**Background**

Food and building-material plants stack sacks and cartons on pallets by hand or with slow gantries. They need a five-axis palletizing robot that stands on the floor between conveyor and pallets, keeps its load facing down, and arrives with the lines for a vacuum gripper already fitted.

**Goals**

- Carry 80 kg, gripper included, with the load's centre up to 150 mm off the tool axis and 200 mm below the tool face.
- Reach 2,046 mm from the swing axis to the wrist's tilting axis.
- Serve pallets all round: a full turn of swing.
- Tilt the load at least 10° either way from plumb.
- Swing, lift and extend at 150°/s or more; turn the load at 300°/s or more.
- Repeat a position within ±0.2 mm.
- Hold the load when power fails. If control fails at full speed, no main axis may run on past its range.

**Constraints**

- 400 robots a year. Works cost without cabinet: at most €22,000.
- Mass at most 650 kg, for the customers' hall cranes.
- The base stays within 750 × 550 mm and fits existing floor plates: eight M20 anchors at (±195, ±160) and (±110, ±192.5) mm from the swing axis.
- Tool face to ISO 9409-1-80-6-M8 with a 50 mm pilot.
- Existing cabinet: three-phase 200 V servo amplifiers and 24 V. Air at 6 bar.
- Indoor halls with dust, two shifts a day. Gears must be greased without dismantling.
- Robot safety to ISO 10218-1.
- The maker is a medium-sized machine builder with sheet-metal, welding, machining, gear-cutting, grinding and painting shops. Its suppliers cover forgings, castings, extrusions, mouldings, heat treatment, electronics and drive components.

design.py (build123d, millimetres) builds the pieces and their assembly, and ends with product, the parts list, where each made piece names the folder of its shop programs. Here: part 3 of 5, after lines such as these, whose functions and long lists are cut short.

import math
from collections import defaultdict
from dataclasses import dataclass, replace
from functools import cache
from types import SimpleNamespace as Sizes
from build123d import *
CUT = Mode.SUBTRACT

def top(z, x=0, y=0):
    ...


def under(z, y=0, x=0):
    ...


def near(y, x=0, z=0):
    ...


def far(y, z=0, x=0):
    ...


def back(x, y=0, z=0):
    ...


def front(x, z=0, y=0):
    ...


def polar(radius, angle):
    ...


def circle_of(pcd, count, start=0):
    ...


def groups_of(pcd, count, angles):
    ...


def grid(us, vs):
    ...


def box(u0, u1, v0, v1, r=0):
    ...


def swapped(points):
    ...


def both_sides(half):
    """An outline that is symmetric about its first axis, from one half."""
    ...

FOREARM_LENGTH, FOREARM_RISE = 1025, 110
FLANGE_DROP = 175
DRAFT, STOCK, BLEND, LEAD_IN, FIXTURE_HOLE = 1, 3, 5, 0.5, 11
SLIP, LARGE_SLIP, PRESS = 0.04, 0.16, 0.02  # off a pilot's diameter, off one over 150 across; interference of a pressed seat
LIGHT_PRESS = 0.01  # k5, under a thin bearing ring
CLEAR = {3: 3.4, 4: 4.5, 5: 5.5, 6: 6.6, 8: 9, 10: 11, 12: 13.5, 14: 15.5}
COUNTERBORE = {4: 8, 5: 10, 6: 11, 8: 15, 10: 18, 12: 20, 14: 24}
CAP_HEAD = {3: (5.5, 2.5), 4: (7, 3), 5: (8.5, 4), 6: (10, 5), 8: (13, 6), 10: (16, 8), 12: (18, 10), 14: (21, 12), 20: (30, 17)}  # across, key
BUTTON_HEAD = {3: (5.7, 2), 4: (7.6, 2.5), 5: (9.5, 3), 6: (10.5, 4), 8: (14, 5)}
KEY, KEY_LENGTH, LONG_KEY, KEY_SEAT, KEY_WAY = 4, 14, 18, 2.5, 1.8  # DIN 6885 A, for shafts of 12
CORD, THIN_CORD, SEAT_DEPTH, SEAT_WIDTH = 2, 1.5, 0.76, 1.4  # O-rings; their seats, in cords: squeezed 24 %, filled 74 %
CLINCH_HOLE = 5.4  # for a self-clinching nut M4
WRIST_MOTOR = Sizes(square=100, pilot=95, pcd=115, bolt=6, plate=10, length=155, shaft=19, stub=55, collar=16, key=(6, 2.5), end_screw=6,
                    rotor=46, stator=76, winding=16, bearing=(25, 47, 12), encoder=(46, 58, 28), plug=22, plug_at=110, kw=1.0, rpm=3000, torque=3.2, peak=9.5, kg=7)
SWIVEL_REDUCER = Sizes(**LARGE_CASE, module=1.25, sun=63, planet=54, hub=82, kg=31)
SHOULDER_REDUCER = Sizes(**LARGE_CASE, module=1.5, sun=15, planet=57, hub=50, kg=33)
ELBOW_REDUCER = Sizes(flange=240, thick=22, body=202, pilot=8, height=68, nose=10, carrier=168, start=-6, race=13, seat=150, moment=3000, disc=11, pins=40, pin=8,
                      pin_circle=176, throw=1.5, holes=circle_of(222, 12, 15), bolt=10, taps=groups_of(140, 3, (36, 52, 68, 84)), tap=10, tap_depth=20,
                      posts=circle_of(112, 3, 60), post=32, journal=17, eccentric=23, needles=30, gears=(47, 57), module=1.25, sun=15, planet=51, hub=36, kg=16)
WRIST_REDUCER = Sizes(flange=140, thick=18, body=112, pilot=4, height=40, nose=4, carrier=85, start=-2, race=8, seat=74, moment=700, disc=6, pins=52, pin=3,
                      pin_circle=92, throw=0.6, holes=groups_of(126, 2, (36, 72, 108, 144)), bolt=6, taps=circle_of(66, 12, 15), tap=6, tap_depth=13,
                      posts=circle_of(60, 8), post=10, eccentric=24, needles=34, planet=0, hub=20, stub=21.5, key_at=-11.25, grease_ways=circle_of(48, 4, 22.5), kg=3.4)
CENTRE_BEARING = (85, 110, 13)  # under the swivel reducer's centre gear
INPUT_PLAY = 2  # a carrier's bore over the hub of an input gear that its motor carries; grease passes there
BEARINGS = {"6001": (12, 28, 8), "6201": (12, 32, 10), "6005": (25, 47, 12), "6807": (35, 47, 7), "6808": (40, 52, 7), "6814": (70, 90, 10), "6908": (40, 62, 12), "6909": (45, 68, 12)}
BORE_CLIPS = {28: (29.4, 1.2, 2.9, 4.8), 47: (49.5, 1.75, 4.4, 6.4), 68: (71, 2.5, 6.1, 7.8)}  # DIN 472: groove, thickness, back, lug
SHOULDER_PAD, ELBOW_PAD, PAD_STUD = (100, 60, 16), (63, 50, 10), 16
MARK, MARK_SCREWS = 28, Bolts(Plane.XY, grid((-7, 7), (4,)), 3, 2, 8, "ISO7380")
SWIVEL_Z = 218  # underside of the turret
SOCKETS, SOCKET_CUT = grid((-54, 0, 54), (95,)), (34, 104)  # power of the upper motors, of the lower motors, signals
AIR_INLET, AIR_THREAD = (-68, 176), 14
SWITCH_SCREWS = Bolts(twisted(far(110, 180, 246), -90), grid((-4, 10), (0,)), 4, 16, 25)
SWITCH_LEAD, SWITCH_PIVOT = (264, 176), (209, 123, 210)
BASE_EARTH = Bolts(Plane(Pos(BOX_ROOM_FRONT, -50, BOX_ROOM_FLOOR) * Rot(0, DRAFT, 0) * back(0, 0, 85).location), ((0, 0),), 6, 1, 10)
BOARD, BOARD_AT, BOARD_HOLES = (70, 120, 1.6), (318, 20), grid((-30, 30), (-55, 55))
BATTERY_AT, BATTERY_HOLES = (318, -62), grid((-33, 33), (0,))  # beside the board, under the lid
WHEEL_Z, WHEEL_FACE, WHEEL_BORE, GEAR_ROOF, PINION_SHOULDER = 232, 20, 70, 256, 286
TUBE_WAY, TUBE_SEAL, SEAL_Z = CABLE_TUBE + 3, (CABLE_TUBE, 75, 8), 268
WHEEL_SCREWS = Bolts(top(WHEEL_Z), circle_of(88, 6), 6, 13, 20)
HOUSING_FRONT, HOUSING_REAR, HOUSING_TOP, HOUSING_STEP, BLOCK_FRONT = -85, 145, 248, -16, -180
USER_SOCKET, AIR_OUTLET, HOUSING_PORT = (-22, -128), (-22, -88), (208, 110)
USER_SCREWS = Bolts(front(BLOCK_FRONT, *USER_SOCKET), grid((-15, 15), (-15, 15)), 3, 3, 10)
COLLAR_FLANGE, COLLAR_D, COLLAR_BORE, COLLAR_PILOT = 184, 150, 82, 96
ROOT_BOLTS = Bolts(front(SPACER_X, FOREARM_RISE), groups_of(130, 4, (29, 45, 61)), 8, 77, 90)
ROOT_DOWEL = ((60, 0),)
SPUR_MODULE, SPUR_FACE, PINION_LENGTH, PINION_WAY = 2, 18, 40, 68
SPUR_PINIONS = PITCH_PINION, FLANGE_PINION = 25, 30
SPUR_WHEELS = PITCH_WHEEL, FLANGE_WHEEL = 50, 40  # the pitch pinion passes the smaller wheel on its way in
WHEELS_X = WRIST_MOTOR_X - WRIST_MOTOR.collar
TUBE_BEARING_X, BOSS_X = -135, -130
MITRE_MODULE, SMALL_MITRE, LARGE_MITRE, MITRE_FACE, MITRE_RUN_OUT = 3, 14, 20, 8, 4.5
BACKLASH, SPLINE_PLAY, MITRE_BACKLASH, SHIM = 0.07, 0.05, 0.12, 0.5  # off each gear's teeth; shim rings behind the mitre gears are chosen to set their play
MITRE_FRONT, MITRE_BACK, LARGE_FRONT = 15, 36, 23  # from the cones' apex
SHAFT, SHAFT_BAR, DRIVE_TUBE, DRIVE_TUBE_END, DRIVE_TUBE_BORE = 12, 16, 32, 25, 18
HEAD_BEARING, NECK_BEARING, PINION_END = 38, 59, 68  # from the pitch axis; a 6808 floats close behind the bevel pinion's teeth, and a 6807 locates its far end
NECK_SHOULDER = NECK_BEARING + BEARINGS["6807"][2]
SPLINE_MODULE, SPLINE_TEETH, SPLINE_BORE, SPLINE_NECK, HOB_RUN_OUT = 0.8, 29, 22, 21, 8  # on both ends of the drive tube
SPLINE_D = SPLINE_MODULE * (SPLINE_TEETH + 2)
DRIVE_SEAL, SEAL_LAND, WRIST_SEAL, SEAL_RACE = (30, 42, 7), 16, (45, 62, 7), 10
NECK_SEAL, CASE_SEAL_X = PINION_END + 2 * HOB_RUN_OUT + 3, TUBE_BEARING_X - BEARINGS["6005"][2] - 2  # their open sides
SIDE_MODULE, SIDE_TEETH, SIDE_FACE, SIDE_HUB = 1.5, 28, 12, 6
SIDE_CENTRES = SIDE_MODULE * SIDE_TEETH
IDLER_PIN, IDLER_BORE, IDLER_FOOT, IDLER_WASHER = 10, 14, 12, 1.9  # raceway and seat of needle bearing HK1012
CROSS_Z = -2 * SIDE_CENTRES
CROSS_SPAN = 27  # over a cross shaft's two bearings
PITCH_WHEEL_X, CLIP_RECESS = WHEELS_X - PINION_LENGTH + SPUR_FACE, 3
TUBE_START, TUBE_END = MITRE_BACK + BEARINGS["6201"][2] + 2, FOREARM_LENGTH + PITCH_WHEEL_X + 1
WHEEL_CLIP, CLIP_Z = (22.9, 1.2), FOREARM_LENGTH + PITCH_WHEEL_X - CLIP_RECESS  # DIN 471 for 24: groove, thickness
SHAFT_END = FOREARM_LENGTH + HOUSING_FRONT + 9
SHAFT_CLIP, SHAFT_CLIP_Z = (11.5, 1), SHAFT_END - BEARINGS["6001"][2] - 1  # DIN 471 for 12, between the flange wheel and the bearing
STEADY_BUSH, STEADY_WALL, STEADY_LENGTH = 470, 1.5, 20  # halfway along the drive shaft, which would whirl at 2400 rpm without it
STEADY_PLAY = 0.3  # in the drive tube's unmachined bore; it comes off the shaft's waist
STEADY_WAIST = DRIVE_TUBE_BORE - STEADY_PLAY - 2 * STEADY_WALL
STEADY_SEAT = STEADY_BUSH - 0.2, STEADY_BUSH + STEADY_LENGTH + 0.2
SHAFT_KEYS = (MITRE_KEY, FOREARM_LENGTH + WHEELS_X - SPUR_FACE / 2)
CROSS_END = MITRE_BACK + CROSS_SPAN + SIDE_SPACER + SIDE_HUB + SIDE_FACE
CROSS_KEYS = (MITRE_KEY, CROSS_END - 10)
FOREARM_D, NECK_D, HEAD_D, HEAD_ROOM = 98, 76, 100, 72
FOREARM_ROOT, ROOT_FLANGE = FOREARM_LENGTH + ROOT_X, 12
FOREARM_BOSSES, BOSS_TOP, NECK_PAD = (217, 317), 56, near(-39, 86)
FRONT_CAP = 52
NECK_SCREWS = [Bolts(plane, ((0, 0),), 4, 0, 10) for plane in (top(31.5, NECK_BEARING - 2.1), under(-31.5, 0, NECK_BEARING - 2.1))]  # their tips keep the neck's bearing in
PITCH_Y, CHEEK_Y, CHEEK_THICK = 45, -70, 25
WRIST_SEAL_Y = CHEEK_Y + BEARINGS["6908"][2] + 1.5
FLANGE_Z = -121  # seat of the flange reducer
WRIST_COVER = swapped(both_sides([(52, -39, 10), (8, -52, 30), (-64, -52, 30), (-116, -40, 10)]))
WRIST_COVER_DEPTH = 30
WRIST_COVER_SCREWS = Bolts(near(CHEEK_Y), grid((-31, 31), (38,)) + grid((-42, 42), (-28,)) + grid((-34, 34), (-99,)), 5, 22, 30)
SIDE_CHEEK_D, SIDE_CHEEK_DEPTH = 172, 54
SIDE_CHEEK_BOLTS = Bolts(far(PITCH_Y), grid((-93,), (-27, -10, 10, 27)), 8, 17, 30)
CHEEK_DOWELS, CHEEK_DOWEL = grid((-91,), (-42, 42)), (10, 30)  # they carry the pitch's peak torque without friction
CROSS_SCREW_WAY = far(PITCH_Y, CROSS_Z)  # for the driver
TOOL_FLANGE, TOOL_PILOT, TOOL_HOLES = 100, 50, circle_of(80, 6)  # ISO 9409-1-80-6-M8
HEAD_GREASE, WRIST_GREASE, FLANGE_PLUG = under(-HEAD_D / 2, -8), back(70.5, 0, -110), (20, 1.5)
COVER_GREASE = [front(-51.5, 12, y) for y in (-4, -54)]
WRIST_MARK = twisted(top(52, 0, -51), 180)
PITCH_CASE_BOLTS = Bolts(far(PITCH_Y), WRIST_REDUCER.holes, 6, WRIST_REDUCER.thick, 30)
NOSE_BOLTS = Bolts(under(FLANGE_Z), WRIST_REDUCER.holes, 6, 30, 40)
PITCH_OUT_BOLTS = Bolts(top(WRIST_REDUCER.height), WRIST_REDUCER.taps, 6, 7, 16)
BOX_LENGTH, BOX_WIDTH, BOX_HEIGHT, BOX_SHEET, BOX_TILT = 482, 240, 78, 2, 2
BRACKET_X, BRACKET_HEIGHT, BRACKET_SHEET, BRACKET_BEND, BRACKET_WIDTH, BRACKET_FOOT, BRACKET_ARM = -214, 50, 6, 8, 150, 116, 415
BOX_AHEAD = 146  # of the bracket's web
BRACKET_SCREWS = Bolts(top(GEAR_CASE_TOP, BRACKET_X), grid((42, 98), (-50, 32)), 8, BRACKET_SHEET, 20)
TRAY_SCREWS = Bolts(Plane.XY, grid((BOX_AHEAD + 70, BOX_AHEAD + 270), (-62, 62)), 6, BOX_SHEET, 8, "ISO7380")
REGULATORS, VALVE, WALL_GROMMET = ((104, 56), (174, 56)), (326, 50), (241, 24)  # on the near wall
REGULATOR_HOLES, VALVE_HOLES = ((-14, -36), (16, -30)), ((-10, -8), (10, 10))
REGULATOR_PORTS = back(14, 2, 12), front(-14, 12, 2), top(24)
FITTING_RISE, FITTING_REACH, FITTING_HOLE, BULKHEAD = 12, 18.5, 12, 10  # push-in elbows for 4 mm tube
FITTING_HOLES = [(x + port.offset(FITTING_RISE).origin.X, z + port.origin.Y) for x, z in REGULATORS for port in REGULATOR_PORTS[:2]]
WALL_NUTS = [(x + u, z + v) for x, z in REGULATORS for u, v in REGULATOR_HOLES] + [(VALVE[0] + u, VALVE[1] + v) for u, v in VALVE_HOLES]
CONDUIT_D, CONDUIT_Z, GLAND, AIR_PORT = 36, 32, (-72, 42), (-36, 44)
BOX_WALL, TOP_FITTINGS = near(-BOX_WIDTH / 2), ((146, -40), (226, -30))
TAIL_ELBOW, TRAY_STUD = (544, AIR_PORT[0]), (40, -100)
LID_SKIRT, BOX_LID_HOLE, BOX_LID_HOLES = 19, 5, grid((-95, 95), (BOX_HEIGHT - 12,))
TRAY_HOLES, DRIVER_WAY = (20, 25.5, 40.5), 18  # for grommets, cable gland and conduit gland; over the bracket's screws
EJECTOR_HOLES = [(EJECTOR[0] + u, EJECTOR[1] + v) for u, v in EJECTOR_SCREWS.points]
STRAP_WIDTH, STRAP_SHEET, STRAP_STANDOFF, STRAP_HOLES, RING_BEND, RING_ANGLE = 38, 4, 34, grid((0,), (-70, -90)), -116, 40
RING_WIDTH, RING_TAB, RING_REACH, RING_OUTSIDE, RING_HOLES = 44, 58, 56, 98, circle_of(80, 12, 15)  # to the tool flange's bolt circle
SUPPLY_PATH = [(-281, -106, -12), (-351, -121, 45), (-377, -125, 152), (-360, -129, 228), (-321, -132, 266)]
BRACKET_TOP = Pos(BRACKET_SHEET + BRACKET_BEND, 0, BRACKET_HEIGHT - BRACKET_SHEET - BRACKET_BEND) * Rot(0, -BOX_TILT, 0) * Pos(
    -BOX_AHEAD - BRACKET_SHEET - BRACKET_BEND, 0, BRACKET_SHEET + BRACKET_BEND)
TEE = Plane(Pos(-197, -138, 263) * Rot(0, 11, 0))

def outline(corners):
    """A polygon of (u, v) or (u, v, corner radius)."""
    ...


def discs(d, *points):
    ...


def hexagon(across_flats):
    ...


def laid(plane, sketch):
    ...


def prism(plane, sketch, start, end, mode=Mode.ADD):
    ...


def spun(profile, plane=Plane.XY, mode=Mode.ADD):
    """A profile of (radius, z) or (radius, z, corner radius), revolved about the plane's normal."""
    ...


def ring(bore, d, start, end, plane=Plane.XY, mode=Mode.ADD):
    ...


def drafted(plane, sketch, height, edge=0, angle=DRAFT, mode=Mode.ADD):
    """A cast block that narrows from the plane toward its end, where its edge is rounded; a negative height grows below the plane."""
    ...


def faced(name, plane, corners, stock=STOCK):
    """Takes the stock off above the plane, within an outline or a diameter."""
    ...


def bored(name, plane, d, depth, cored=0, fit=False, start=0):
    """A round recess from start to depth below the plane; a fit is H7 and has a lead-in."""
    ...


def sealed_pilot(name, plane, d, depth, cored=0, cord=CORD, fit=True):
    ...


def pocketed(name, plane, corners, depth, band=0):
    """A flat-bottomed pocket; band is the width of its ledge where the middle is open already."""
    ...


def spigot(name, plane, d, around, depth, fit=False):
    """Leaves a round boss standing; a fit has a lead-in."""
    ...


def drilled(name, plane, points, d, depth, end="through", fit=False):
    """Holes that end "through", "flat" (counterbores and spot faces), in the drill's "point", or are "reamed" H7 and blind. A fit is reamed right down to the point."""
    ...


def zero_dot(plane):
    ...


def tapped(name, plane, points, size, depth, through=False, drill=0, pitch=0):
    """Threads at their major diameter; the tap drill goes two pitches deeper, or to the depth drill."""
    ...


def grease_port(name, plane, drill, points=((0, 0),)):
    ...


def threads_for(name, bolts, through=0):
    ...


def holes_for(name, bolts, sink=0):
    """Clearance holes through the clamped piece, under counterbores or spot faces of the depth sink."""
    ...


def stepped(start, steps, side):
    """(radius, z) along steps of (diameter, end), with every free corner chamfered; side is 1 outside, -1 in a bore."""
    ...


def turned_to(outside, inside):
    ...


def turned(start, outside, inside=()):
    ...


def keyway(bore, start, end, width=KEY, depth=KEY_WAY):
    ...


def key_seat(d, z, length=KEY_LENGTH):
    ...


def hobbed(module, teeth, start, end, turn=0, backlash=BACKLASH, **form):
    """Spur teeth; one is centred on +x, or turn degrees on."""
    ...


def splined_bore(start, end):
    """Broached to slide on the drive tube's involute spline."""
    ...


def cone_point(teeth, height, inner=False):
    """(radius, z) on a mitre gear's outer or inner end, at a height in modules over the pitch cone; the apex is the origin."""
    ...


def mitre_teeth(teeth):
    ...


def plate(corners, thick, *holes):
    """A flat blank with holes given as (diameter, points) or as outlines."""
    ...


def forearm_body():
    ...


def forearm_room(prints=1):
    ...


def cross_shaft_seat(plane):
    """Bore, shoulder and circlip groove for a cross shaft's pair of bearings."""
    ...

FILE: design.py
def make_forearm():
    root, (hub, _, width) = back(FOREARM_ROOT), BEARINGS["6908"]
    with BuildPart() as forearm:
        add(forearm_body())
        add(forearm_room(), mode=CUT)
        faced("reducer seat", far(PITCH_Y), 146, 4)
        sealed_pilot("case", far(PITCH_Y), WRIST_REDUCER.body, WRIST_REDUCER.pilot + 0.5, cored=HEAD_ROOM, cord=THIN_CORD)
        threads_for("pitch case", PITCH_CASE_BOLTS)
        faced("hub end", near(CHEEK_Y), 56, 4)
        spigot("hub shoulder", near(CHEEK_Y), hub + 6, 60, width + SEAL_RACE + 3)
        spigot("support bearing seat", near(CHEEK_Y), hub + PRESS, 50, width + SEAL_RACE + 1, fit=True)
        cross_shaft_seat(near(CHEEK_Y))
        faced("neck pad", NECK_PAD, box(-16, 16, -19, 19))
        tapped("neck pad", NECK_PAD, grid((-9, 9), (-12, 12)), 4, 6)
        bored("cap seat", front(-HEAD_D / 2 - 6), FRONT_CAP, 36, cored=42, fit="plain")
        bored("head bearing seat", front(0), BEARINGS["6808"][1], HEAD_BEARING + BEARINGS["6808"][2] + 1, cored=46, fit="plain")
        bored("neck bearing seat", front(-HEAD_D / 2 - 1), BEARINGS["6807"][1], HEAD_D / 2 + 1 + NECK_SHOULDER, cored=42, fit="plain")  # both H7: the bearings slide in, led by the cored funnels
        bored("neck seal seat", front(NECK_SHOULDER), DRIVE_SEAL[1], NECK_SEAL + DRIVE_SEAL[2] - NECK_SHOULDER, cored=37, fit="plain")  # the seal's rim has the lead-in
        for bolts in NECK_SCREWS:
            drilled("neck screw seat", bolts.plane.offset(7), bolts.points, COUNTERBORE[4], 7, "flat")
            threads_for("neck screw", bolts, through=11)
        grease_port("grease outlet", HEAD_GREASE, 16)
        zero_dot(top(HEAD_D / 2, 0, WRIST_MARK.origin.Y + MARK / 2 + 3))
        faced("root face", root, COLLAR_D + 2, 4)
        bored("root pilot", root, COLLAR_PILOT, 6, cored=82, fit=True)
        drilled("root bolts", root, swapped(ROOT_BOLTS.points), CLEAR[8], ROOT_FLANGE)
        drilled("root dowel", root, swapped(ROOT_DOWEL), 8, 11, "reamed")
        for x in FOREARM_BOSSES:
            faced("boss", top(BOSS_TOP, x), 30)
            tapped("boss", top(BOSS_TOP, x), ((0, 0),), 8, 14)
    return forearm.part


# ================================================================ wrist drive
def motor_pinion(teeth):
    motor = WRIST_MOTOR
    turned(0, [(SPUR_MODULE * (teeth + 2), SPUR_FACE), (32, PINION_LENGTH)], [(motor.shaft, PINION_LENGTH)])
    hobbed(SPUR_MODULE, teeth, 0, SPUR_FACE)
    keyway(motor.shaft, 0, PINION_LENGTH, motor.key[0], motor.key[1] + 0.3)


def make_pitch_pinion():
    """Fitted hub first on the pitch motor."""
    with BuildPart() as pinion:
        motor_pinion(PITCH_PINION)
    return pinion.part


def make_wrist_pinion():
    """Fitted teeth first on the flange motor."""
    with BuildPart() as pinion:
        motor_pinion(FLANGE_PINION)
    return pinion.part


def make_pitch_wheel():
    length = PITCH_WHEEL_X - TUBE_BEARING_X
    with BuildPart() as wheel:
        turned(0, [(SPUR_MODULE * (PITCH_WHEEL + 2), SPUR_FACE), (32, length)], [(40, CLIP_RECESS), (SPLINE_BORE, SPUR_FACE - 2), (DRIVE_TUBE_END, length)])
        hobbed(SPUR_MODULE, PITCH_WHEEL, 0, SPUR_FACE)
        splined_bore(CLIP_RECESS, length)
    return wheel.part


def make_flange_wheel():
    hub = FOREARM_LENGTH + WHEELS_X - SHAFT_CLIP_Z
    with BuildPart() as wheel:
        turned(hub, [(20, 0), (SPUR_MODULE * (FLANGE_WHEEL + 2), SPUR_FACE)], [(SHAFT, SPUR_FACE)])
        hobbed(SPUR_MODULE, FLANGE_WHEEL, 0, SPUR_FACE)
        keyway(SHAFT, hub, SPUR_FACE)
    return wheel.part


def clip_groove(d, z, groove, thick):
    return [(d / 2, z), (groove / 2, z), (groove / 2, z + thick + 0.1), (d / 2, z + thick + 0.1)]


def make_drive_tube():
    """Drives the pitch; its z is the distance from the pitch axis. It is located at its rear, and its front spline slides in the bevel pinion."""
    spline, hub = SPLINE_D - SLIP, FOREARM_LENGTH + TUBE_BEARING_X
    rear, land, shoulder = hub + 4 + HOB_RUN_OUT, PINION_END + 2 * HOB_RUN_OUT, hub - BEARINGS["6005"][2]
    with BuildPart() as tube:
        outside = stepped(TUBE_START, [(spline, PINION_END), (SPLINE_NECK, PINION_END + HOB_RUN_OUT), (DRIVE_TUBE_END, land),
                                       (DRIVE_SEAL[0], land + SEAL_LAND), (DRIVE_TUBE, shoulder - SEAL_LAND), (DRIVE_SEAL[0], shoulder),
                                       (DRIVE_TUBE_END + LIGHT_PRESS, hub), (DRIVE_TUBE_END - SLIP, hub + 4), (SPLINE_NECK, rear), (spline, TUBE_END)], 1)
        outside[-2:-2] = clip_groove(spline, CLIP_Z, *WHEEL_CLIP)
        turned_to(outside, stepped(TUBE_START, [(DRIVE_TUBE_BORE, TUBE_END)], -1))
        for start, end in ((TUBE_START, PINION_END), (rear, TUBE_END)):
            hobbed(SPLINE_MODULE, SPLINE_TEETH, start, end, backlash=SPLINE_PLAY)
    return tube.part


def end_threads(*ends):
    for plane in ends:
        tapped("end screw", plane, ((0, 0),), 4, 9)


def make_drive_shaft():
    """Drives the flange, inside the drive tube."""
    with BuildPart() as shaft:
        outside = stepped(MITRE_FRONT + 0.5, [(SHAFT, MITRE_BACK + BEARINGS["6201"][2]), *zip((SHAFT_BAR, STEADY_WAIST), STEADY_SEAT),
                                              (SHAFT_BAR, FOREARM_LENGTH + WHEELS_X - SPUR_FACE), (SHAFT + LIGHT_PRESS, SHAFT_END - 0.5)], 1)
        outside[-2:-2] = clip_groove(SHAFT + LIGHT_PRESS, SHAFT_CLIP_Z, *SHAFT_CLIP)
        turned_to(outside, [])
        end_threads(under(MITRE_FRONT + 0.5))
        for z in SHAFT_KEYS:
            key_seat(SHAFT, z)
    return shaft.part


def make_cross_shaft():
    width = BEARINGS["6001"][2]
    with BuildPart() as shaft:
        turned(MITRE_FRONT + 0.5, [(SHAFT, MITRE_BACK + width), (SHAFT_BAR, MITRE_BACK + CROSS_SPAN - width), (SHAFT, CROSS_END - 0.5)])
        end_threads(under(MITRE_FRONT + 0.5), top(CROSS_END - 0.5))
        for z in CROSS_KEYS:
            key_seat(SHAFT, z)
    return shaft.part


def mitre_rim(teeth):
    """The blank from the teeth's inner tips, over the tip cone, down the back cone."""
    return [cone_point(teeth, 0.8, True), cone_point(teeth, 0.8), cone_point(teeth, -1.8)]


def make_small_mitre():
    end = MITRE_BACK - SHIM
    with BuildPart() as gear:
        tip, crown, heel = mitre_rim(SMALL_MITRE)
        toe = (tip[0] * MITRE_FRONT / tip[1], MITRE_FRONT)
        turned_to([toe, crown, heel, (10, heel[1]), (10, end - LEAD_IN), (10 - LEAD_IN, end)], stepped(MITRE_FRONT, [(SHAFT, end)], -1))
        mitre_teeth(SMALL_MITRE)
        keyway(SHAFT, MITRE_FRONT, end)
    return gear.part


def make_pitch_bevel_pinion():
    """Runs in the forearm's neck, and carries the drive shaft's front bearing."""
    hub, (journal, _, width), nest = BEARINGS["6807"][0] + LIGHT_PRESS, BEARINGS["6808"], BEARINGS["6201"]
    shoulder = journal + 3
    with BuildPart() as gear:
        tip, crown, heel = mitre_rim(LARGE_MITRE)
        body = stepped(heel[1], [(shoulder, HEAD_BEARING), (journal + LIGHT_PRESS, HEAD_BEARING + width + LEAD_IN), (38, NECK_BEARING), (hub, PINION_END)], 1)[2:]
        bore = stepped(27, [(nest[1] - PRESS, MITRE_BACK + nest[2]), (27, TUBE_START), (SPLINE_BORE, PINION_END)], -1)
        turned_to([(tip[0] * LARGE_FRONT / tip[1], LARGE_FRONT), crown, heel, (shoulder / 2, heel[1]), *body], [(24.5, LARGE_FRONT), (20.5, 27), *bore])
        mitre_teeth(LARGE_MITRE)
        splined_bore(TUBE_START, PINION_END)
    return gear.part


def make_pitch_bevel_wheel():
    end = PITCH_Y - 1 - SHIM
    with BuildPart() as gear:
        tip, crown, heel = mitre_rim(LARGE_MITRE)
        turned_to([(tip[0] * LARGE_FRONT / tip[1], LARGE_FRONT), crown, heel, (14, heel[1]), (14, end - LEAD_IN), (14 - LEAD_IN, end)],
                  stepped(LARGE_FRONT, [(SHAFT, end)], -1))
        mitre_teeth(LARGE_MITRE)
        keyway(SHAFT, LARGE_FRONT, end)
    return gear.part


def make_side_gear():
    with BuildPart() as gear:
        turned(-SIDE_HUB, [(20, 0), (SIDE_MODULE * (SIDE_TEETH + 2), SIDE_FACE)], [(SHAFT, SIDE_FACE)])
        hobbed(SIDE_MODULE, SIDE_TEETH, 0, SIDE_FACE)
        keyway(SHAFT, -SIDE_HUB, SIDE_FACE)
    return gear.part


def make_idler():
    with BuildPart() as gear:
        turned(0, [(SIDE_MODULE * (SIDE_TEETH + 2), SIDE_FACE)], [(IDLER_BORE, SIDE_FACE)])
        hobbed(SIDE_MODULE, SIDE_TEETH, 0, SIDE_FACE)
    return gear.part


def make_idler_pin():
    """Hardened and ground as the needles' raceway. Its foot is pressed into the wrist body, and its tip is carried by the cover."""
    collar = CROSS_END - SIDE_FACE + CHEEK_Y - 0.1
    with BuildPart() as pin:
        turned(-20, [(IDLER_FOOT + PRESS, 0), (18, collar), (IDLER_PIN, 23)])
    return pin.part


# ================================================================ wrist
IDLER_BOSS = under(CROSS_END + CHEEK_Y + IDLER_WASHER + 0.3, -SIDE_CENTRES)  # in the cover


def wrist_body_body():
    floor = FLANGE_Z - STOCK
    with BuildPart() as body:
        spun([(0, floor), (71, floor), (70, -103, 4), (42, -88), (0, -88)])
        drafted(top(floor), outline(box(-80, 80, CHEEK_Y - 5, 80)), 180, mode=Mode.INTERSECT)
        for side, y0, y1 in (([(floor, -54.5), (8, -52, 30), (52, -39, 10)], CHEEK_Y - 5, CHEEK_Y + CHEEK_THICK),
                             ([(floor, -31), (CROSS_Z + 29.5, -29.5, 28)], -50, 24),
                             ([(floor, -55), (-87, -54, 6), (-75, -38, 6)], 10, PITCH_Y + 4)):
            with BuildPart(mode=Mode.PRIVATE) as wall:
                prism(far(0), outline(both_sides(side)), y0, y1)
                drafted(top(floor), outline(box(-80, 80, y0, y1)), 180, mode=Mode.INTERSECT)
            add(wall.part)
    return body.part


def wrist_body_room(prints=1):
    with BuildPart() as room:
        prism(far(0), outline(both_sides([(FLANGE_Z - STOCK - prints, -25), (CROSS_Z + 25, -25, 24)])), -33, 19)
        spun([(0, FLANGE_Z - STOCK - prints), (26, FLANGE_Z - STOCK - prints), (26, -92, 4), (0, -92)])
    return room.part


def make_wrist_body():
    cheek = near(CHEEK_Y)
    with BuildPart() as body:
        add(wrist_body_body())
        add(wrist_body_room(), mode=CUT)
        faced("reducer seat", NOSE_BOLTS.plane, box(-74, 74, -74, 74))
        sealed_pilot("case", NOSE_BOLTS.plane, WRIST_REDUCER.body, WRIST_REDUCER.pilot + 0.5, cored=48, cord=THIN_CORD)
        threads_for("flange case", NOSE_BOLTS)
        faced("cover seat", cheek, box(-58, 58, FLANGE_Z - 4, 54), 9)
        shoulder = WRIST_SEAL_Y + WRIST_SEAL[2] - CHEEK_Y
        bored("bearing and seal seat", cheek, BEARINGS["6908"][1], shoulder, fit=True)
        bored("hub way", cheek, WRIST_SEAL[1] - 6, CHEEK_THICK, start=shoulder)
        cross_shaft_seat(near(CHEEK_Y, 0, CROSS_Z))
        drilled("idler pin way", cheek, ((0, -SIDE_CENTRES),), IDLER_FOOT - 1, CHEEK_THICK - 1)
        bored("idler pin seat", near(CHEEK_Y, 0, -SIDE_CENTRES), IDLER_FOOT, CHEEK_THICK, cored=IDLER_FOOT - 1, fit=True)
        threads_for("cover", WRIST_COVER_SCREWS)
        pocketed("side cheek seat", far(72), box(-104, -60, -70, 70, 11), 72 - PITCH_Y)
        threads_for("side cheek", SIDE_CHEEK_BOLTS)
        drilled("dowels", far(PITCH_Y), CHEEK_DOWELS, CHEEK_DOWEL[0], CHEEK_DOWEL[1] / 2, "reamed")
        grease_port("driver way", CROSS_SCREW_WAY, 27)
        threads_for("zero mark", MARK_SCREWS.on(WRIST_MARK))
        grease_port("grease port", WRIST_GREASE, 47)
    return body.part


def make_seal_race():
    """Pressed on the forearm's hub, so that the wrist seal's lip runs on hard steel"""
    with BuildPart() as race:
        turned(0, [(WRIST_SEAL[0], SEAL_RACE)], [(BEARINGS["6908"][0], SEAL_RACE)])
    return race.part


def wrist_cover_body():
    with BuildPart() as body:
        drafted(top(-STOCK), outline(WRIST_COVER), WRIST_COVER_DEPTH + STOCK, 6, 3)
        for side in (-1, 1):  # the face falls away on both sides of the gears' room
            prism(near(0), outline([(side * 22, WRIST_COVER_DEPTH + 1), (side * 57, WRIST_COVER_DEPTH - 4), (side * 57, WRIST_COVER_DEPTH + 1)]), -60, 120, CUT)
        drafted(top(WRIST_COVER_DEPTH - 1), outline([(-32, -80, 2), (-22, -91, 2), (22, -91, 2), (32, -80, 2), (22, -69, 2), (-22, -69, 2)]), 3, angle=10)  # direction arrow
        drafted(top(-STOCK), outline(box(-26, 26, CROSS_Z - 26, 26, 25)), WRIST_COVER_DEPTH - 2, 3, 2, CUT)
        drafted(under(WRIST_COVER_DEPTH - 4, -SIDE_CENTRES), discs(22), WRIST_COVER_DEPTH - 4 - IDLER_BOSS.origin.Z + STOCK, angle=3)
    return body.part


def make_wrist_cover():
    with BuildPart() as cover:
        add(wrist_cover_body())
        faced("joint face", under(0), box(-118, 54, -56, 56))
        bored("idler boss", IDLER_BOSS.offset(STOCK), 26, STOCK)
        drilled("idler pin", IDLER_BOSS, ((0, 0),), IDLER_PIN, 7.5, "reamed")
        drilled("screw seats", top(WRIST_COVER_DEPTH), WRIST_COVER_SCREWS.points, 13, WRIST_COVER_DEPTH - WRIST_COVER_SCREWS.grip, "flat")
        holes_for("screws", WRIST_COVER_SCREWS.on(Plane.XY))
        for port in COVER_GREASE:
            grease_port("grease port", port, 28)
    return cover.part


def side_cheek_body():
    with BuildPart() as body:
        drafted(top(-STOCK), discs(SIDE_CHEEK_D), SIDE_CHEEK_DEPTH + STOCK, 12, 2)
        drafted(top(-STOCK), outline(both_sides([(-40, -66), (-103, -54, 8)])), 30, 3, 2)
        drafted(top(-STOCK), discs(150), 31, 2, 2, CUT)
        drafted(top(0), discs(122), WRIST_REDUCER.height - 6, 0, 2, CUT)
    return body.part


def make_side_cheek():
    """The wrist's far cheek, on the pitch reducer's carrier."""
    rv = WRIST_REDUCER
    with BuildPart() as cheek:
        add(side_cheek_body())
        faced("joint face", under(0), box(-88, 88, -105, 88))
        bored("well", under(rv.height - 6), rv.body + 5, 3)
        bored("carrier pilot", under(rv.height - 3), rv.carrier, 3, fit=True)
        drilled("dowels", under(0), swapped(CHEEK_DOWELS), CHEEK_DOWEL[0], CHEEK_DOWEL[1] / 2 + 1, "reamed")
        holes_for("carrier bolts", PITCH_OUT_BOLTS, sink=SIDE_CHEEK_DEPTH - rv.height - PITCH_OUT_BOLTS.grip)
        drilled("body bolts", under(0), swapped(SIDE_CHEEK_BOLTS.points), CLEAR[8], SIDE_CHEEK_BOLTS.grip)
        drilled("body bolt seats", top(SIDE_CHEEK_BOLTS.grip + 10), SIDE_CHEEK_BOLTS.points, COUNTERBORE[8], 10, "flat")
        tapped("grease port", top(SIDE_CHEEK_DEPTH), ((0, 0),), 10, SIDE_CHEEK_DEPTH - rv.height, through=True, pitch=1)
    return cheek.part


def make_nose_ring():
    """Covers the flange reducer's case and its bolts."""
    rv = WRIST_REDUCER
    with BuildPart() as nose:
        turned(rv.thick, [(rv.flange + 1, rv.height + 2)], [(rv.body + 0.1, rv.height - rv.nose + 1), (TOOL_FLANGE + 2, rv.height + 2)])
        drilled("bolt seats", top(rv.height + 2), rv.holes, COUNTERBORE[6], rv.height + 2 - NOSE_BOLTS.grip, "flat")
        drilled("bolts", top(NOSE_BOLTS.grip), rv.holes, CLEAR[6], NOSE_BOLTS.grip - rv.thick)
        zero_dot(front(-(rv.flange + 1) / 2, rv.height - 3))
        zero_dot(top(rv.height + 2, -TOOL_FLANGE / 2 - 5))
    return nose.part


def make_tool_flange():
    rv, face, (plug, pitch) = WRIST_REDUCER, FLANGE_DROP + FLANGE_Z, FLANGE_PLUG
    with BuildPart() as flange:
        turned(rv.height - 3, [(TOOL_FLANGE, face)], [(rv.carrier, rv.height), (plug - pitch, face - 7), (TOOL_PILOT, face)])
        tapped("grease outlet", top(face - 7), ((0, 0),), plug, face - 7 - rv.height, through=True, pitch=pitch)
        zero_dot(front(-TOOL_FLANGE / 2, rv.height + 6))
        holes_for("carrier bolts", PITCH_OUT_BOLTS, sink=face - rv.height - PITCH_OUT_BOLTS.grip)
        tapped("tool", top(face), TOOL_HOLES, 8, face - rv.height, through=True)
        drilled("tool dowel", top(face), (polar(40, 30),), 8, 10, "reamed")
    return flange.part


# ================================================================ dress pack
def bent_section(path, thick, radius):
    """The section of a bent sheet whose outside runs anticlockwise along path."""
    def inner(k):
        normals = [(Vector(*b) - Vector(*a)).normalized().rotate(Axis.Z, 90) for a, b in zip(path[max(k - 1, 0):k + 1], path[max(k - 1, 0) + 1:k + 2])]
        middle = (normals[0] + normals[-1]).normalized()
        point = Vector(*path[k]) + middle * (thick / middle.dot(normals[0]))
        return point.X, point.Y

    bend = [0 < k < len(path) - 1 for k in range(len(path))]
    return outline([(*p, (radius + thick) * b) for p, b in zip(path, bend)] + [(*inner(k), radius * bend[k]) for k in reversed(range(len(path)))])


def make_box_bracket():
    with BuildPart() as bracket:
        outer = BRACKET_SHEET + BRACKET_BEND
        corner = BRACKET_HEIGHT - outer + outer * math.tan(math.radians(45 - BOX_TILT / 2))
        tip = (BRACKET_TOP * Pos(BOX_AHEAD + BRACKET_ARM, 0, 0)).position
        prism(near(0), bent_section([(tip.X, tip.Z), (0, corner), (0, 0), (BRACKET_FOOT, 0)], BRACKET_SHEET, BRACKET_BEND), -BRACKET_WIDTH / 2, BRACKET_WIDTH / 2)
        drilled("foot", under(0), swapped(BRACKET_SCREWS.points), CLEAR[8], BRACKET_SHEET)
        drilled("driver ways", Plane(BRACKET_TOP), [(x + BOX_AHEAD, y) for x, y in BRACKET_SCREWS.points], DRIVER_WAY, BRACKET_SHEET)
        tapped("tray", Plane(BRACKET_TOP), TRAY_SCREWS.points, 6, BRACKET_SHEET, through=True)
        tapped("ejector", Plane(BRACKET_TOP), EJECTOR_HOLES, 4, BRACKET_SHEET, through=True)
        tapped("air elbow", Plane(BRACKET_TOP), (TAIL_ELBOW,), AIR_THREAD, BRACKET_SHEET, through=True, pitch=1)
    return bracket.part

def make_valve_tray():
    t, half, (grommet, gland, conduit) = BOX_SHEET, BOX_WIDTH / 2, TRAY_HOLES
    with BuildPart() as tray:
        prism(back(0), bent_section([(-half, BOX_HEIGHT), (-half, 0), (half, 0), (half, BOX_HEIGHT)], t, t), 2 * t, BOX_LENGTH - 2 * t)
        prism(near(0), bent_section([(0, BOX_HEIGHT - t), (0, 0), (BOX_LENGTH, 0), (BOX_LENGTH, BOX_HEIGHT - t)], t, t), 3 * t - half, half - 3 * t)
        prism(BOX_WALL, discs(grommet, WALL_GROMMET), -t, 0, CUT)
        prism(back(0), discs(conduit, (0, CONDUIT_Z)), 0, t, CUT)
        prism(back(BOX_LENGTH), discs(gland, GLAND), -t, 0, CUT)
        prism(back(BOX_LENGTH), discs(grommet, AIR_PORT), -t, 0, CUT)
        prism(BOX_WALL, discs(FITTING_HOLE, *FITTING_HOLES), -t, 0, CUT)
        prism(BOX_WALL, discs(CLINCH_HOLE, *WALL_NUTS), -t, 0, CUT)
        prism(back(0), discs(CLINCH_HOLE, *BOX_LID_HOLES), 0, BOX_LENGTH, CUT)
        prism(Plane.XY, discs(CLEAR[4], *EJECTOR_HOLES), 0, t, CUT)
        prism(Plane.XY, discs(CLEAR[6], *TRAY_SCREWS.points), 0, t, CUT)
        prism(Plane.XY, discs(CLEAR[5], TRAY_STUD), 0, t, CUT)
    return tray.part


def make_valve_lid():
    t, low = BOX_SHEET, BOX_HEIGHT - LID_SKIRT
    with BuildPart() as lid:
        prism(near(0), bent_section([(BOX_LENGTH + t, low), (BOX_LENGTH + t, BOX_HEIGHT + t), (-t, BOX_HEIGHT + t), (-t, low)], t, t), -BOX_WIDTH / 2, BOX_WIDTH / 2)
        prism(back(0), discs(BOX_LID_HOLE, *BOX_LID_HOLES), -t, BOX_LENGTH + t, CUT)
        prism(top(BOX_HEIGHT), discs(BULKHEAD + 0.5, TOP_FITTINGS[0]), 0, t, CUT)
        prism(top(BOX_HEIGHT), discs(TRAY_HOLES[0], TOP_FITTINGS[1]), 0, t, CUT)
    return lid.part


def make_conduit_strap():
    with BuildPart() as strap:
        plate(box(-STRAP_WIDTH / 2, STRAP_WIDTH / 2, RING_BEND + 12, 24, 3), STRAP_SHEET, (CLEAR[8], ((0, 0),)), (CLEAR[5], STRAP_HOLES))
    return strap.part


def ring_outline():
    """The ring beyond its bend, which ends at v = 0."""
    with BuildSketch(mode=Mode.PRIVATE) as flat:
        add(discs(RING_OUTSIDE, (0, -RING_REACH)))
        add(outline(box(-RING_WIDTH / 2, RING_WIDTH / 2, -30, 0)))
        add(discs(TOOL_PILOT + 1, (0, -RING_REACH)), mode=CUT)
        add(discs(8.5, *((u, v - RING_REACH) for u, v in RING_HOLES)), mode=CUT)
    return flat.sketch


def make_tool_ring():
    """Goes between flange and gripper; with no gripper it hangs on the conduit."""
    t, half = STRAP_SHEET, RING_WIDTH / 2
    with BuildPart() as tool_ring:
        plate(box(-half, half, 0, RING_TAB), t, (CLEAR[5], tuple((u, v - RING_BEND) for u, v in STRAP_HOLES)))
        hinge = Axis((0, 0, 2.5 * t), (-1, 0, 0))
        revolve(laid(near(0), outline(box(-half, half, 0, t))), hinge, RING_ANGLE)
        prism(Plane(Pos(hinge.position) * Rot(-RING_ANGLE, 0, 0) * Pos(-hinge.position)), ring_outline(), 0, t)
    return tool_ring.part


# ================================================================ bought: servo motors (z = 0 is the flange, the shaft points to +z, the plugs to +x)
def motor_rooms(m):
    """Depths behind the flange: front wall, end of the windings' room, back of the rear bearing's wall."""
    wall = m.bearing[2] + 8
    return -wall, 45 + wall - m.length - 8, 45 - m.length


def make_motor_frame(m):
    half, (_, outside, _) = m.square / 2, m.bearing
    first, second, third = motor_rooms(m)
    bolts, notch = circle_of(m.pcd, 4, 45), CAP_HEAD[m.bolt][0] / 2 + 3
    with BuildPart() as frame:
        prism(Plane.XY, outline(box(-half, half, -half, half, m.square / 6)), 10 - m.length, 0)
        for u, v in bolts:
            su, sv = math.copysign(1, u), math.copysign(1, v)
            prism(Plane.XY, outline(box(u - su * notch, u + su * 50, v - sv * notch, v + sv * 50, notch - 1)), -m.length, -m.plate, CUT)
        with BuildSketch(mode=Mode.PRIVATE) as fins:
            with PolarLocations(half, 4):
                with GridLocations(0, m.square / 18, 1, 9):
                    Rectangle(m.square / 9, m.square / 36)
        prism(Plane.XY, fins.sketch, -m.length, -m.plug_at - 0.7 * m.plug, CUT)
        ring(0, 0.78 * m.square, -m.length, 11 - m.length)
        tie_bolts = groups_of(0.98 * m.square, 4, (29,))
        prism(Plane.XY, discs(m.square / 12, *tie_bolts), 4 - m.length, 11 - m.length)
        for u, v in tie_bolts:
            prism(top(4 - m.length, u, v), hexagon(m.square / 25), 0, 4, CUT)
        with BuildSketch(mode=Mode.PRIVATE) as seam:  # between the stator and its end shields
            Rectangle(m.square + 2, m.square + 2)
            RectangleRounded(m.square - 2, m.square - 2, m.square / 6, mode=CUT)
        for z in (first - 10, 0.6 * m.plug - m.plug_at + 8):
            prism(top(z), seam.sketch, 0, 1, CUT)
        spun([(0, -1), *stepped(-1, [(m.pilot - SLIP, 4)], 1), (0, 4)])
        ring(0, m.stator, second, first, mode=CUT)
        ring(0, 0.66 * m.square, 5 - m.length, third, mode=CUT)
        ring(0, outside, third, -8, mode=CUT)
        ring(0, m.bearing[0] + 12, -8, 4, mode=CUT)
        ring(0, 14, -m.length, third, mode=CUT)
        prism(Plane.XY, discs(CLEAR[m.bolt], *bolts), -m.plate, 0, CUT)
    return frame.part


def make_motor_stator(m):
    first, second, _ = motor_rooms(m)
    with BuildPart() as stator:
        ring(m.rotor + 1.6, m.stator, second + m.winding, first - m.winding)
        spun(box(m.rotor / 2 + 2, m.stator / 2 - 3, second + 3, first - 3, 4))  # end windings
    return stator.part


def make_motor_rotor(m):
    first, second, third = motor_rooms(m)
    journal, (width, height) = m.bearing[0], m.key
    with BuildPart() as rotor:
        turned(-m.length - 12, [(10, 12 - m.length), (journal, second), (journal + 6, second + m.winding), (m.rotor, first - m.winding), (journal + 6, first),
                                (journal, m.collar), (m.shaft, m.stub - 0.5)])
        prism(Plane.XY, outline(box(0, m.shaft / 2 + height, -width / 2, width / 2)), m.collar + 4, m.stub - 5)
        ring(0, m.end_screw, m.stub - 22, m.stub, mode=CUT)
    return rotor.part


def make_motor_brake(m):
    """Coil, springs, armature and back plate; the friction disc runs in its gap."""
    third = motor_rooms(m)[2]
    with BuildPart() as brake:
        ring(m.bearing[0] + 6, 0.64 * m.square, third - 36, third)
        ring(0, 0.56 * m.square, third - 30, third - 24, mode=CUT)
    return brake.part


def make_brake_disc(m):
    third = motor_rooms(m)[2]
    with BuildPart() as disc:
        ring(m.bearing[0], 0.54 * m.square, third - 29.8, third - 24.2)
    return disc.part


def encoder_outlet(m):
    wide, long, high = m.encoder
    return long - wide / 2 - 10, -wide / 2 - 12, -m.length - high / 2


def make_encoder(m):
    wide, long, high = m.encoder
    x, y, z = encoder_outlet(m)
    with BuildPart() as encoder:
        drafted(top(-m.length), outline(box(-wide / 2, long - wide / 2, -wide / 2, wide / 2, 8)), -high, 3, 2)
        prism(near(y, x, z), discs(14), -16, 0)
        heads = grid((9 - wide / 2, long - wide / 2 - 9), (9 - wide / 2, wide / 2 - 9))
        prism(top(-m.length - high), discs(7, *heads) + discs(11), -1.5, 0)  # the cover's screws, and the cap over the shaft's screw
        prism(top(-m.length - high), discs(3, *heads, (0, 0)), -1.5, 0, CUT)
        ring(0, 10.2, -m.length - 13, -m.length, mode=CUT)
    return encoder.part


def plug_outlet(d):
    return 1.7 * d, 0, 1.1 * d


def make_angle_plug(d):
    with BuildPart() as plug:
        prism(Plane.XY, outline(box(-0.55 * d, 0.55 * d, -0.55 * d, 0.55 * d, 3)), 0, 3)
        ring(0, d, 3, 0.6 * d)
        prism(Plane.XY, discs(d / 7, *circle_of(1.25 * d, 4, 45)), 3, 5)  # the flange's screws
        revolve(laid(top(0.6 * d), discs(0.82 * d)), Axis((d / 2, 0, 0.6 * d), (0, 1, 0)), 90)
        spun(stepped(d / 2, [(0.95 * d, d), (0.7 * d, 1.3 * d), (0.85 * d, 1.7 * d)], 1) + [(0, 1.7 * d), (0, d / 2)], back(0, 0, 1.1 * d))
    return plug.part


# ================================================================ bought: cycloidal reducers
def reducer_levels(rv):
    """Where the two discs and the output bearing begin."""
    return [rv.start + rv.race + 0.5 + k * (rv.disc + 0.5) for k in range(3)]


def race_outside(rv):
    return rv.carrier + 1.5 * rv.race


def crank_places(rv):
    return circle_of(rv.module * (rv.sun + rv.planet), 3) if rv.planet else ((0, 0),)


def reduction(rv):
    return 1 + rv.pins * rv.planet / rv.sun if rv.planet else 1 - rv.pins


def make_reducer_case(rv):
    first, _, last = reducer_levels(rv)
    with BuildPart() as case:
        turned(-rv.pilot, [(rv.body - (LARGE_SLIP if rv.planet else SLIP), 0), (rv.flange, rv.thick), (rv.body - SLIP, rv.height - rv.nose)],
               [(race_outside(rv), first - 0.5), (rv.pin_circle + 0.6, last), (race_outside(rv), rv.height - rv.nose)])
        prism(Plane.XY, discs(rv.pin, *circle_of(rv.pin_circle, rv.pins)), first + 0.2, last - 0.7)
        prism(Plane.XY, discs(CLEAR[rv.bolt], *rv.holes), 0, rv.thick, CUT)
    return case.part


def make_reducer_carrier(rv):
    first, _, last = reducer_levels(rv)
    bore = rv.hub + (INPUT_PLAY if rv in (SHOULDER_REDUCER, ELBOW_REDUCER) else 0.1)
    with BuildPart() as carrier:
        turned(last, [(rv.seat, last + rv.race), (rv.carrier - SLIP, rv.height)], [(bore, rv.height)])
        ring(bore, rv.seat, rv.start, first - 0.5)
        prism(Plane.XY, discs(rv.post, *rv.posts), first - 0.5, last)
        if rv.planet:
            ring(rv.carrier - LARGE_SLIP, rv.carrier, rv.height - rv.nose, rv.height, mode=CUT)
            prism(Plane.XY, discs(rv.journal + SLIP, *crank_places(rv)), rv.start, rv.height, CUT)
            prism(Plane.XY, discs(rv.module * (rv.planet + 3), *crank_places(rv)), rv.gears[0] - 0.5, rv.height, CUT)
            ring(0, max(rv.hub + 6, rv.module * (rv.sun + 6)), rv.gears[0] - 0.5, rv.height, mode=CUT)
        else:
            ring(0, 54, rv.height - 2, rv.height, mode=CUT)  # grease passes from the middle of the output face, through carrier and discs
            ring(0, 32, rv.start, 0, mode=CUT)
            prism(Plane.XY, discs(5, *rv.grease_ways), rv.start, rv.height, CUT)
        if rv is SWIVEL_REDUCER:
            _, outside, width = CENTRE_BEARING
            ring(0, outside, rv.start, rv.start + 1 + width, mode=CUT)
            ring(0, outside - 7, rv.start, first, mode=CUT)
        prism(Plane.XY, discs(rv.tap, *rv.taps), rv.height - rv.tap_depth, rv.height, CUT)
    return carrier.part


def eccentrics(rv):
    for level, side in zip(reducer_levels(rv), (1, -1)):
        prism(top(level), discs(rv.eccentric - SLIP, (side * rv.throw, 0)), 0, rv.disc)


STUB_TEETH = dict(addendum=0.8, dedendum=1.0, backlash=0.15)


def make_crankshaft(rv):
    with BuildPart() as crank:
        turned(rv.start + 1, [(rv.journal, rv.gears[0]), (rv.module * (rv.planet + 1.6), rv.gears[1])])
        eccentrics(rv)
        hobbed(rv.module, rv.planet, *rv.gears, turn=180 + 180 / rv.planet, **STUB_TEETH)
    return crank.part


def make_cycloid_disc(rv, side):
    """One lobe fewer than the case has pins; side says which way its eccentric points."""
    def rim(t):
        radius, e, n = rv.pin_circle / 2, side * rv.throw, rv.pins
        normal = Vector(radius * math.cos(t) - e * n * math.cos(n * t), radius * math.sin(t) - e * n * math.sin(n * t)).normalized()
        return Vector(radius * math.cos(t) - e * math.cos(n * t), radius * math.sin(t) - e * math.sin(n * t)) - normal * (rv.pin / 2 + 0.12)

    lobes = rv.pins - 1
    with BuildPart() as disc:
        with BuildSketch():
            with BuildLine():
                for k in range(lobes):
                    Spline([rim(math.tau * (k + j / 16) / lobes) for j in range(17)])
            make_face()
            add(discs(rv.needles, *crank_places(rv)), mode=CUT)
            add(discs(rv.post + 2 * rv.throw + (1 if rv.planet else 0.1), *rv.posts), mode=CUT)
            if rv.planet:
                Circle(rv.hub / 2 + rv.throw + 1, mode=CUT)
            else:
                add(discs(5, *rv.grease_ways), mode=CUT)
        extrude(amount=rv.disc, dir=(0, 0, 1))
    return disc.part


def make_input_gear(rv, m, motor_face):
    """Sold with the reducer, bored for the motor's shaft."""
    start, floor, end = motor_face + m.collar, motor_face + m.stub + 1, rv.gears[1] + 1
    with BuildPart() as gear:
        turned(start, [(rv.hub, floor + 8), (rv.module * (rv.sun + 1.6), end)], [(m.shaft, floor), (CLEAR[m.end_screw], end)])
        keyway(m.shaft, start, floor, m.key[0], m.key[1] + 0.3)
        hobbed(rv.module, rv.sun, rv.gears[0] - 3, end, **STUB_TEETH)
    return gear.part


def make_centre_gear():
    """The swivel reducer's hollow input."""
    rv, seat, (journal, _, width) = SWIVEL_REDUCER, SWIVEL_Z - WHEEL_Z, CENTRE_BEARING
    with BuildPart() as gear:
        turned(seat - 5, [(WHEEL_BORE - SLIP, seat), (100, rv.start + 1), (journal, rv.start + 1 + width), (72, rv.gears[0]), (rv.module * (rv.sun + 1.6), rv.gears[1])],
               [(TUBE_WAY, rv.gears[1])])
        prism(Plane.XY, discs(6, *swapped(WHEEL_SCREWS.points)), seat, rv.start, CUT)
        hobbed(rv.module, rv.sun, *rv.gears, **STUB_TEETH)
    return gear.part


def make_eccentric_shaft():
    rv = WRIST_REDUCER
    with BuildPart() as shaft:
        turned(-rv.stub, [(SHAFT, -1), (rv.hub, 28)])
        eccentrics(rv)
        key_seat(SHAFT, rv.key_at, LONG_KEY)
        ring(0, 4, -rv.stub, 10 - rv.stub, mode=CUT)
    return shaft.part


# ================================================================ bought: standard parts
@cache
def make_screw(kind, size, length):
    across, key = (CAP_HEAD if kind == "ISO4762" else BUTTON_HEAD)[size]
    high = size if kind == "ISO4762" else 0.55 * size
    crown = [(across / 2, 0.9 * high), (across / 2 - 0.1 * high, high)] if kind == "ISO4762" else [(across / 2, 0.15 * high), (0.42 * across, 0.55 * high), (0.25 * across, high)]
    with BuildPart() as screw:
        spun([(0, -length), (size / 2 - 0.5, -length), (size / 2, 0.5 - length), (size / 2, 0), (across / 2, 0), *crown, (0, high)])
        prism(Plane.XY, hexagon(key), 0.45 * high, high, CUT)
    return screw.part


@cache
def make_bearing_ring(bore, outside, width, inner):
    wall, middle = 0.15 * (outside - bore), (outside + bore) / 4
    ball = min(0.14 * (outside - bore), 0.4 * width)
    with BuildPart() as race:
        ring(*((bore, bore + 2 * wall) if inner else (outside - 2 * wall, outside)), 0, width)
        with Locations((0, 0, width / 2)):
            Torus(middle, ball + 0.06 * inner, mode=CUT if inner else Mode.ADD)
    return race.part


@cache
def make_sleeve(bore, outside, width):
    """Washers, needle cages, bushes, caps and dowels."""
    with BuildPart() as sleeve:
        ring(bore, outside, 0, width)
        if not bore:
            chamfer(sleeve.edges().filter_by(GeomType.CIRCLE), 0.8)
    return sleeve.part


@cache
def make_lip_seal(bore, outside, width):
    """Its lip is drawn unstretched, smaller than the shaft."""
    wall, shaft, rim = (outside - bore) / 7, bore / 2, outside / 2
    with BuildPart() as seal:
        spun([(shaft + wall / 4, 0), (shaft - wall / 2, 1), (shaft - wall / 2, 2), (shaft + wall / 4, 4), (shaft + wall / 4, width), (rim, width), (rim, 0),
              (rim - wall, 0), (rim - wall, width - 1.5), (shaft + wall, width - 1.5), (shaft + wall, 0)])
    return seal.part


def make_o_ring(bore, cord):
    with BuildPart() as seal:
        Torus((bore + cord) / 2, cord / 2)
    return seal.part


@cache
def make_circlip(bore):
    groove, thick, spine, lug = BORE_CLIPS[bore]
    eyes = [polar((groove - lug) / 2 - 0.1, angle) for angle in (-22, 22)]
    with BuildPart() as clip:
        with BuildSketch():
            Circle(groove / 2 + 0.2)  # it springs against the groove's floor
            add(discs(groove - 1.5 * spine, (spine / 4, 0)), mode=CUT)
            add(outline([(0, 0), polar(groove, -22), polar(groove, 22)]), mode=CUT)
            add(discs(lug, *eyes))
            add(discs(0.4 * lug, *eyes), mode=CUT)
        extrude(amount=thick)
    return clip.part


def make_shaft_circlip(groove, thick):
    with BuildPart() as clip:
        ring(groove, 1.35 * groove, 0, thick)
        prism(Plane.XY, outline(box(0, groove, -1.5, 1.5)), 0, thick, CUT)
    return clip.part


def make_steady_bush():
    """Slit, and sprung into the drive shaft's waist."""
    with BuildPart() as bush:
        ring(STEADY_WAIST, DRIVE_TUBE_BORE - STEADY_PLAY, 0, STEADY_LENGTH)
        prism(Plane.XY, outline(box(0, DRIVE_TUBE_BORE, -0.5, 0.5)), 0, STEADY_LENGTH, CUT)
    return bush.part


def make_end_screw():
    """A button screw M4x8 whose washer is captive."""
    across, key = BUTTON_HEAD[4]
    with BuildPart() as screw:
        spun([(0, -6.5), (1.5, -6.5), (2, -6), (2, 0), (8, 0), (8, 1.5), (across / 2, 1.5), (0.42 * across, 2.7), (0.25 * across, 3.7), (0, 3.7)])
        prism(Plane.XY, hexagon(key), 2.4, 3.7, CUT)
    return screw.part


def make_key(length):
    """Lies as in a shaft along z whose crown is the origin."""
    with BuildPart() as key:
        with BuildSketch(Plane((-KEY_SEAT, 0, 0), (0, 0, 1), (1, 0, 0))):
            SlotOverall(length, KEY)
        extrude(amount=KEY)
    return key.part


def make_clinch_nut():
    with BuildPart() as nut:
        ring(4, 7.9, 0, 2)
        ring(4, CLINCH_HOLE, -0.9, 0)
    return nut.part


def make_nylon_insert_nut():
    with BuildPart() as nut:
        prism(Plane.XY, hexagon(8), 0, 4.7)
        spun([(0, 4.7), (3.75, 4.7), (3.2, 6.2), (0, 6.2)])
        ring(0, 5, 0, 7, mode=CUT)
    return nut.part


def make_earth_lug():
    """The wire leaves along +x."""
    with BuildPart() as lug:
        ring(6.4, 12, 0, BASE_EARTH.grip)
        prism(Plane.XY, outline(box(4, 13, -2.4, 2.4)), 0, BASE_EARTH.grip)
        ring(3.6, 5.6, 12, 18.5, back(0, 0, 3))
    return lug.part


def make_eye_bolt():
    with BuildPart() as bolt:
        with Locations(Location((0, 0, 35), (0, 90, 0))):
            Torus(28, 8)
        split(bisect_by=top(4))
        spun([(0, -30), (9, -30), (10, -29), (10, 0), (20, 0), (20, 7), (7, 14), (0, 14)])
    return bolt.part


def make_grease_nipple():
    with BuildPart() as nipple:
        spun([(0, -6), (5, -6), (5, 1), (2.4, 7), (2.4, 10), (3.3, 11.5), (2.2, 14), (0, 14)])
        prism(Plane.XY, hexagon(13), 0, 6)
    return nipple.part


def make_nipple_cap():
    with BuildPart() as cap:
        spun([(0, 18), (7, 18, 1.5), (7, 13), (5.5, 13), (5.5, 7), (3, 7), (3, 14), (0, 14)])
    return cap.part


def make_screw_plug():
    with BuildPart() as plug:
        turned(-8, [(10, 0), (14, 3)])
        prism(Plane.XY, hexagon(5), -2, 3, CUT)
    return plug.part


def make_taper_plug(thread, length):
    with BuildPart() as plug:
        turned(-length, [(thread, 0)])
        prism(Plane.XY, hexagon(thread / 2), -length / 2, 0, CUT)
    return plug.part


def make_stop_pad(across, high, stud):
    with BuildPart() as pad:
        spun([(0, -PAD_STUD), (stud / 2, -PAD_STUD), (stud / 2, 0), (across / 2, 0), (across / 2, high, 3), (0, high)])
    return pad.part


@cache
def make_grommet(bore, hole, wall):
    """The harness' grommets are slit, and have a hole for each cable"""
    with BuildPart() as grommet:
        turned(-3, [(hole + 3, 0), (hole, wall), (hole + 5, wall + 4)], [(bore, wall + 4)])
    return grommet.part


def make_multipole_socket(code, pins):
    """Its frame is the earth contact."""
    wide, high = SOCKET_CUT
    with BuildPart() as socket:
        plate(box(-22, 22, -66, 66, 4), 4, (CLEAR[4], grid((-16, 16), (-60, 60))))
        prism(Plane.XY, outline(box(0.5 - wide / 2, wide / 2 - 0.5, 0.5 - high / 2, high / 2 - 0.5, 3)), -22, 20)
        prism(Plane.XY, outline([(-13, -48, 2), (8, -48), (13, -43), (13, 48, 2), (-13, 48, 2)]), 6, 20, CUT)  # keyed by its cut corner
        prism(Plane.XY, outline(box(-13, -10.5, code - 2, code + 2)), 6, 20)  # this rib keeps the other two plugs out
        for d, places in pins:
            prism(Plane.XY, discs(d, *places), 6, 16)
    return socket.part


def make_push_fitting():
    """A bulkhead union: it takes a tube at each end."""
    with BuildPart() as fitting:
        turned(-16, [(AIR_THREAD, 20)], [(8, -2), (6, 6), (8, 20)])
        prism(Plane.XY, hexagon(17) - discs(12), 0, 12)
    return fitting.part


def make_overrun_switch():
    x, y, z = SWITCH_SCREWS.plane.to_local_coords(Vector(SWITCH_PIVOT))
    with BuildPart() as switch:
        plate(box(-24, 16, -12, 20, 2), SWITCH_SCREWS.grip, (CLEAR[4], SWITCH_SCREWS.points))
        spun([(0, 0), (3, 0), (3, 6), (6, 6), (6, 10, 1), (0, 10)], front(-24, 8, 8))  # reset button
        prism(Plane.XY, outline(box(14, x + 6, y - 22, y)), z - 6, z + 6)  # head
        ring(0, 4.1, -8, 0, far(y, z, x), CUT)
    return switch.part


def make_switch_lever():
    with BuildPart() as lever:
        turned(-7.9, [(4, 0.1), (8, 5.5)])
        ring(0, 3, 0, 36, back(0, 0, 3))
    return lever.part


def make_board_post():
    with BuildPart() as post:
        prism(Plane.XY, hexagon(5.5), 0, 10)
        ring(0, 3, -5, 0)
        ring(0, 3, 3, 10, mode=CUT)
    return post.part


def make_backup_board():
    """Makes 5.1 V for the five encoders from the controller's 24 V, and gives each the battery on a pair of its own"""
    wide, long, thick = BOARD
    with BuildPart() as board:
        plate(box(-wide / 2, wide / 2, -long / 2, long / 2), thick, (3.2, BOARD_HOLES))
    return board.part


def make_battery_pack():
    with BuildPart() as pack:
        plate(box(-38, 38, -14, 14, 3), 2, (CLEAR[3], BATTERY_HOLES))
        drafted(top(2), outline(box(-27, 27, -14, 14, 3)), 20, 4)
    return pack.part


def make_user_socket():
    with BuildPart() as socket:
        plate(box(-19, 19, -19, 19, 3), 3, (CLEAR[3], USER_SCREWS.points))
        ring(0, 23.5, -14, 0)
        ring(0, 28, 3, 16)
    return socket.part


def make_user_plug():
    with BuildPart() as plug:
        turned(7, [(37, 26), (32, 58), (36, 70), (22, 102)], [(28, 17), (16, 102)])
        prism(top(60), outline(box(-23, 23, -5, 5, 3)), 0, 9)  # cable clamp
        ring(0, 16, 58, 70, mode=CUT)
    return plug.part


def make_regulator():
    """z = 0 is the wall; its knob hangs down."""
    with BuildPart() as regulator:
        plate([(-20, -44, 4), (22, -38, 4), (22, -20, 4), (-20, -24, 4)], 4, (CLEAR[4], REGULATOR_HOLES))
        prism(Plane.XY, outline(box(-14, 14, -24, 12, 3)), 0, 24)
        prism(near(-24, 0, 14), discs(18), 0, 24)
        for port in REGULATOR_PORTS:
            ring(0, 5, -6, 0, port, CUT)
    return regulator.part


def make_gauge():
    with BuildPart() as gauge:
        turned(20, [(5, 24), (14, 28), (27, 40)])
        ring(0, 23, 38.5, 40, mode=CUT)
        with Locations((0, 0, 38.5)):
            with PolarLocations(9.5, 7, -45, 315):
                Box(2.5, 0.6, 0.6, mode=CUT)
            Box(1, 15, 1.2, rotation=(0, 0, 40))
    return gauge.part


def make_elbow_fitting(thread, length, tube=4):
    r = tube / 2 + 3.25
    with BuildPart() as elbow:
        prism(Plane.XY, hexagon(thread + 3), 0, 4)
        ring(0, tube + 3.5, 0, FITTING_RISE)
        ring(0, thread, -length, 0)
        spun([(0, -r), (r, -r, 2), (r, FITTING_REACH), (tube / 2, FITTING_REACH), (tube / 2, 4), (0, 4)], back(0, 0, FITTING_RISE))
    return elbow.part


def make_solenoid_valve():
    with BuildPart() as valve:
        plate(box(-17, 17, -18, 28, 2), 26, (CLEAR[4], VALVE_HOLES))
    return valve.part


def make_valve_coil():
    with BuildPart() as coil:
        prism(Plane.XY, outline(box(-30, 14, -58, -18, 3)), 0, 28)
        prism(Plane.XY, outline(box(-62, -29, -62, -34, 3)), 1, 27)  # its plug
    return coil.part


def make_brass_union():
    with BuildPart() as union:
        ring(0, 12, 0, 4)
        prism(Plane.XY, hexagon(17), 4, 18)
        ring(0, 8, 8, 18, mode=CUT)
    return union.part


def make_air_tee():
    with BuildPart() as tee:
        for plane, length in ((back(0), 38), (front(0), 36), (under(0), 34)):
            spun([(0, 0), (6.5, 0), (6.5, 14), (8.5, 15), (8.5, length), (0, length)], plane)
        Box(16, 16, 16)
        ring(0, 8, -40, 40, back(0), CUT)
        ring(0, 8, -40, 0, mode=CUT)
    return tee.part


def make_supply_tube():
    """From the elbow housing's air outlet, round the gear case, into the tee."""
    z, y = AIR_OUTLET
    outlet, tee = [(BLOCK_FRONT - depth, y, z) for depth in (6, 24)], [TEE.from_local_coords((-depth, 0, 0)) for depth in (40, 22)]
    with BuildPart() as tube:
        with BuildLine():
            Line(*outlet)
            Spline(outlet[1], *SUPPLY_PATH, tee[0], tangents=((-1, 0, 0), TEE.x_dir), tangent_scalars=(1, 1))
            Line(*tee)
        with BuildSketch(front(outlet[0][0], z, y)):
            Circle(4)
            Circle(2.5, mode=CUT)
        sweep()
    return tube.part


def make_cable_gland(thread, bore):
    """z = 0 is the outside of the valve box's wall."""
    with BuildPart() as gland:
        turned(-BOX_SHEET - 7, [(thread, 0), (thread + 3, 28)])
        for start, end in ((0, 5), (10, 22)):
            prism(Plane.XY, hexagon(thread + 6), start, end)
        ring(0, bore, -20, 28, mode=CUT)
    return gland.part


def make_gland_nut(thread):
    with BuildPart() as nut:
        prism(Plane.XY, hexagon(thread + 6), -5, 0)
        ring(0, thread, -20, 0, mode=CUT)
    return nut.part
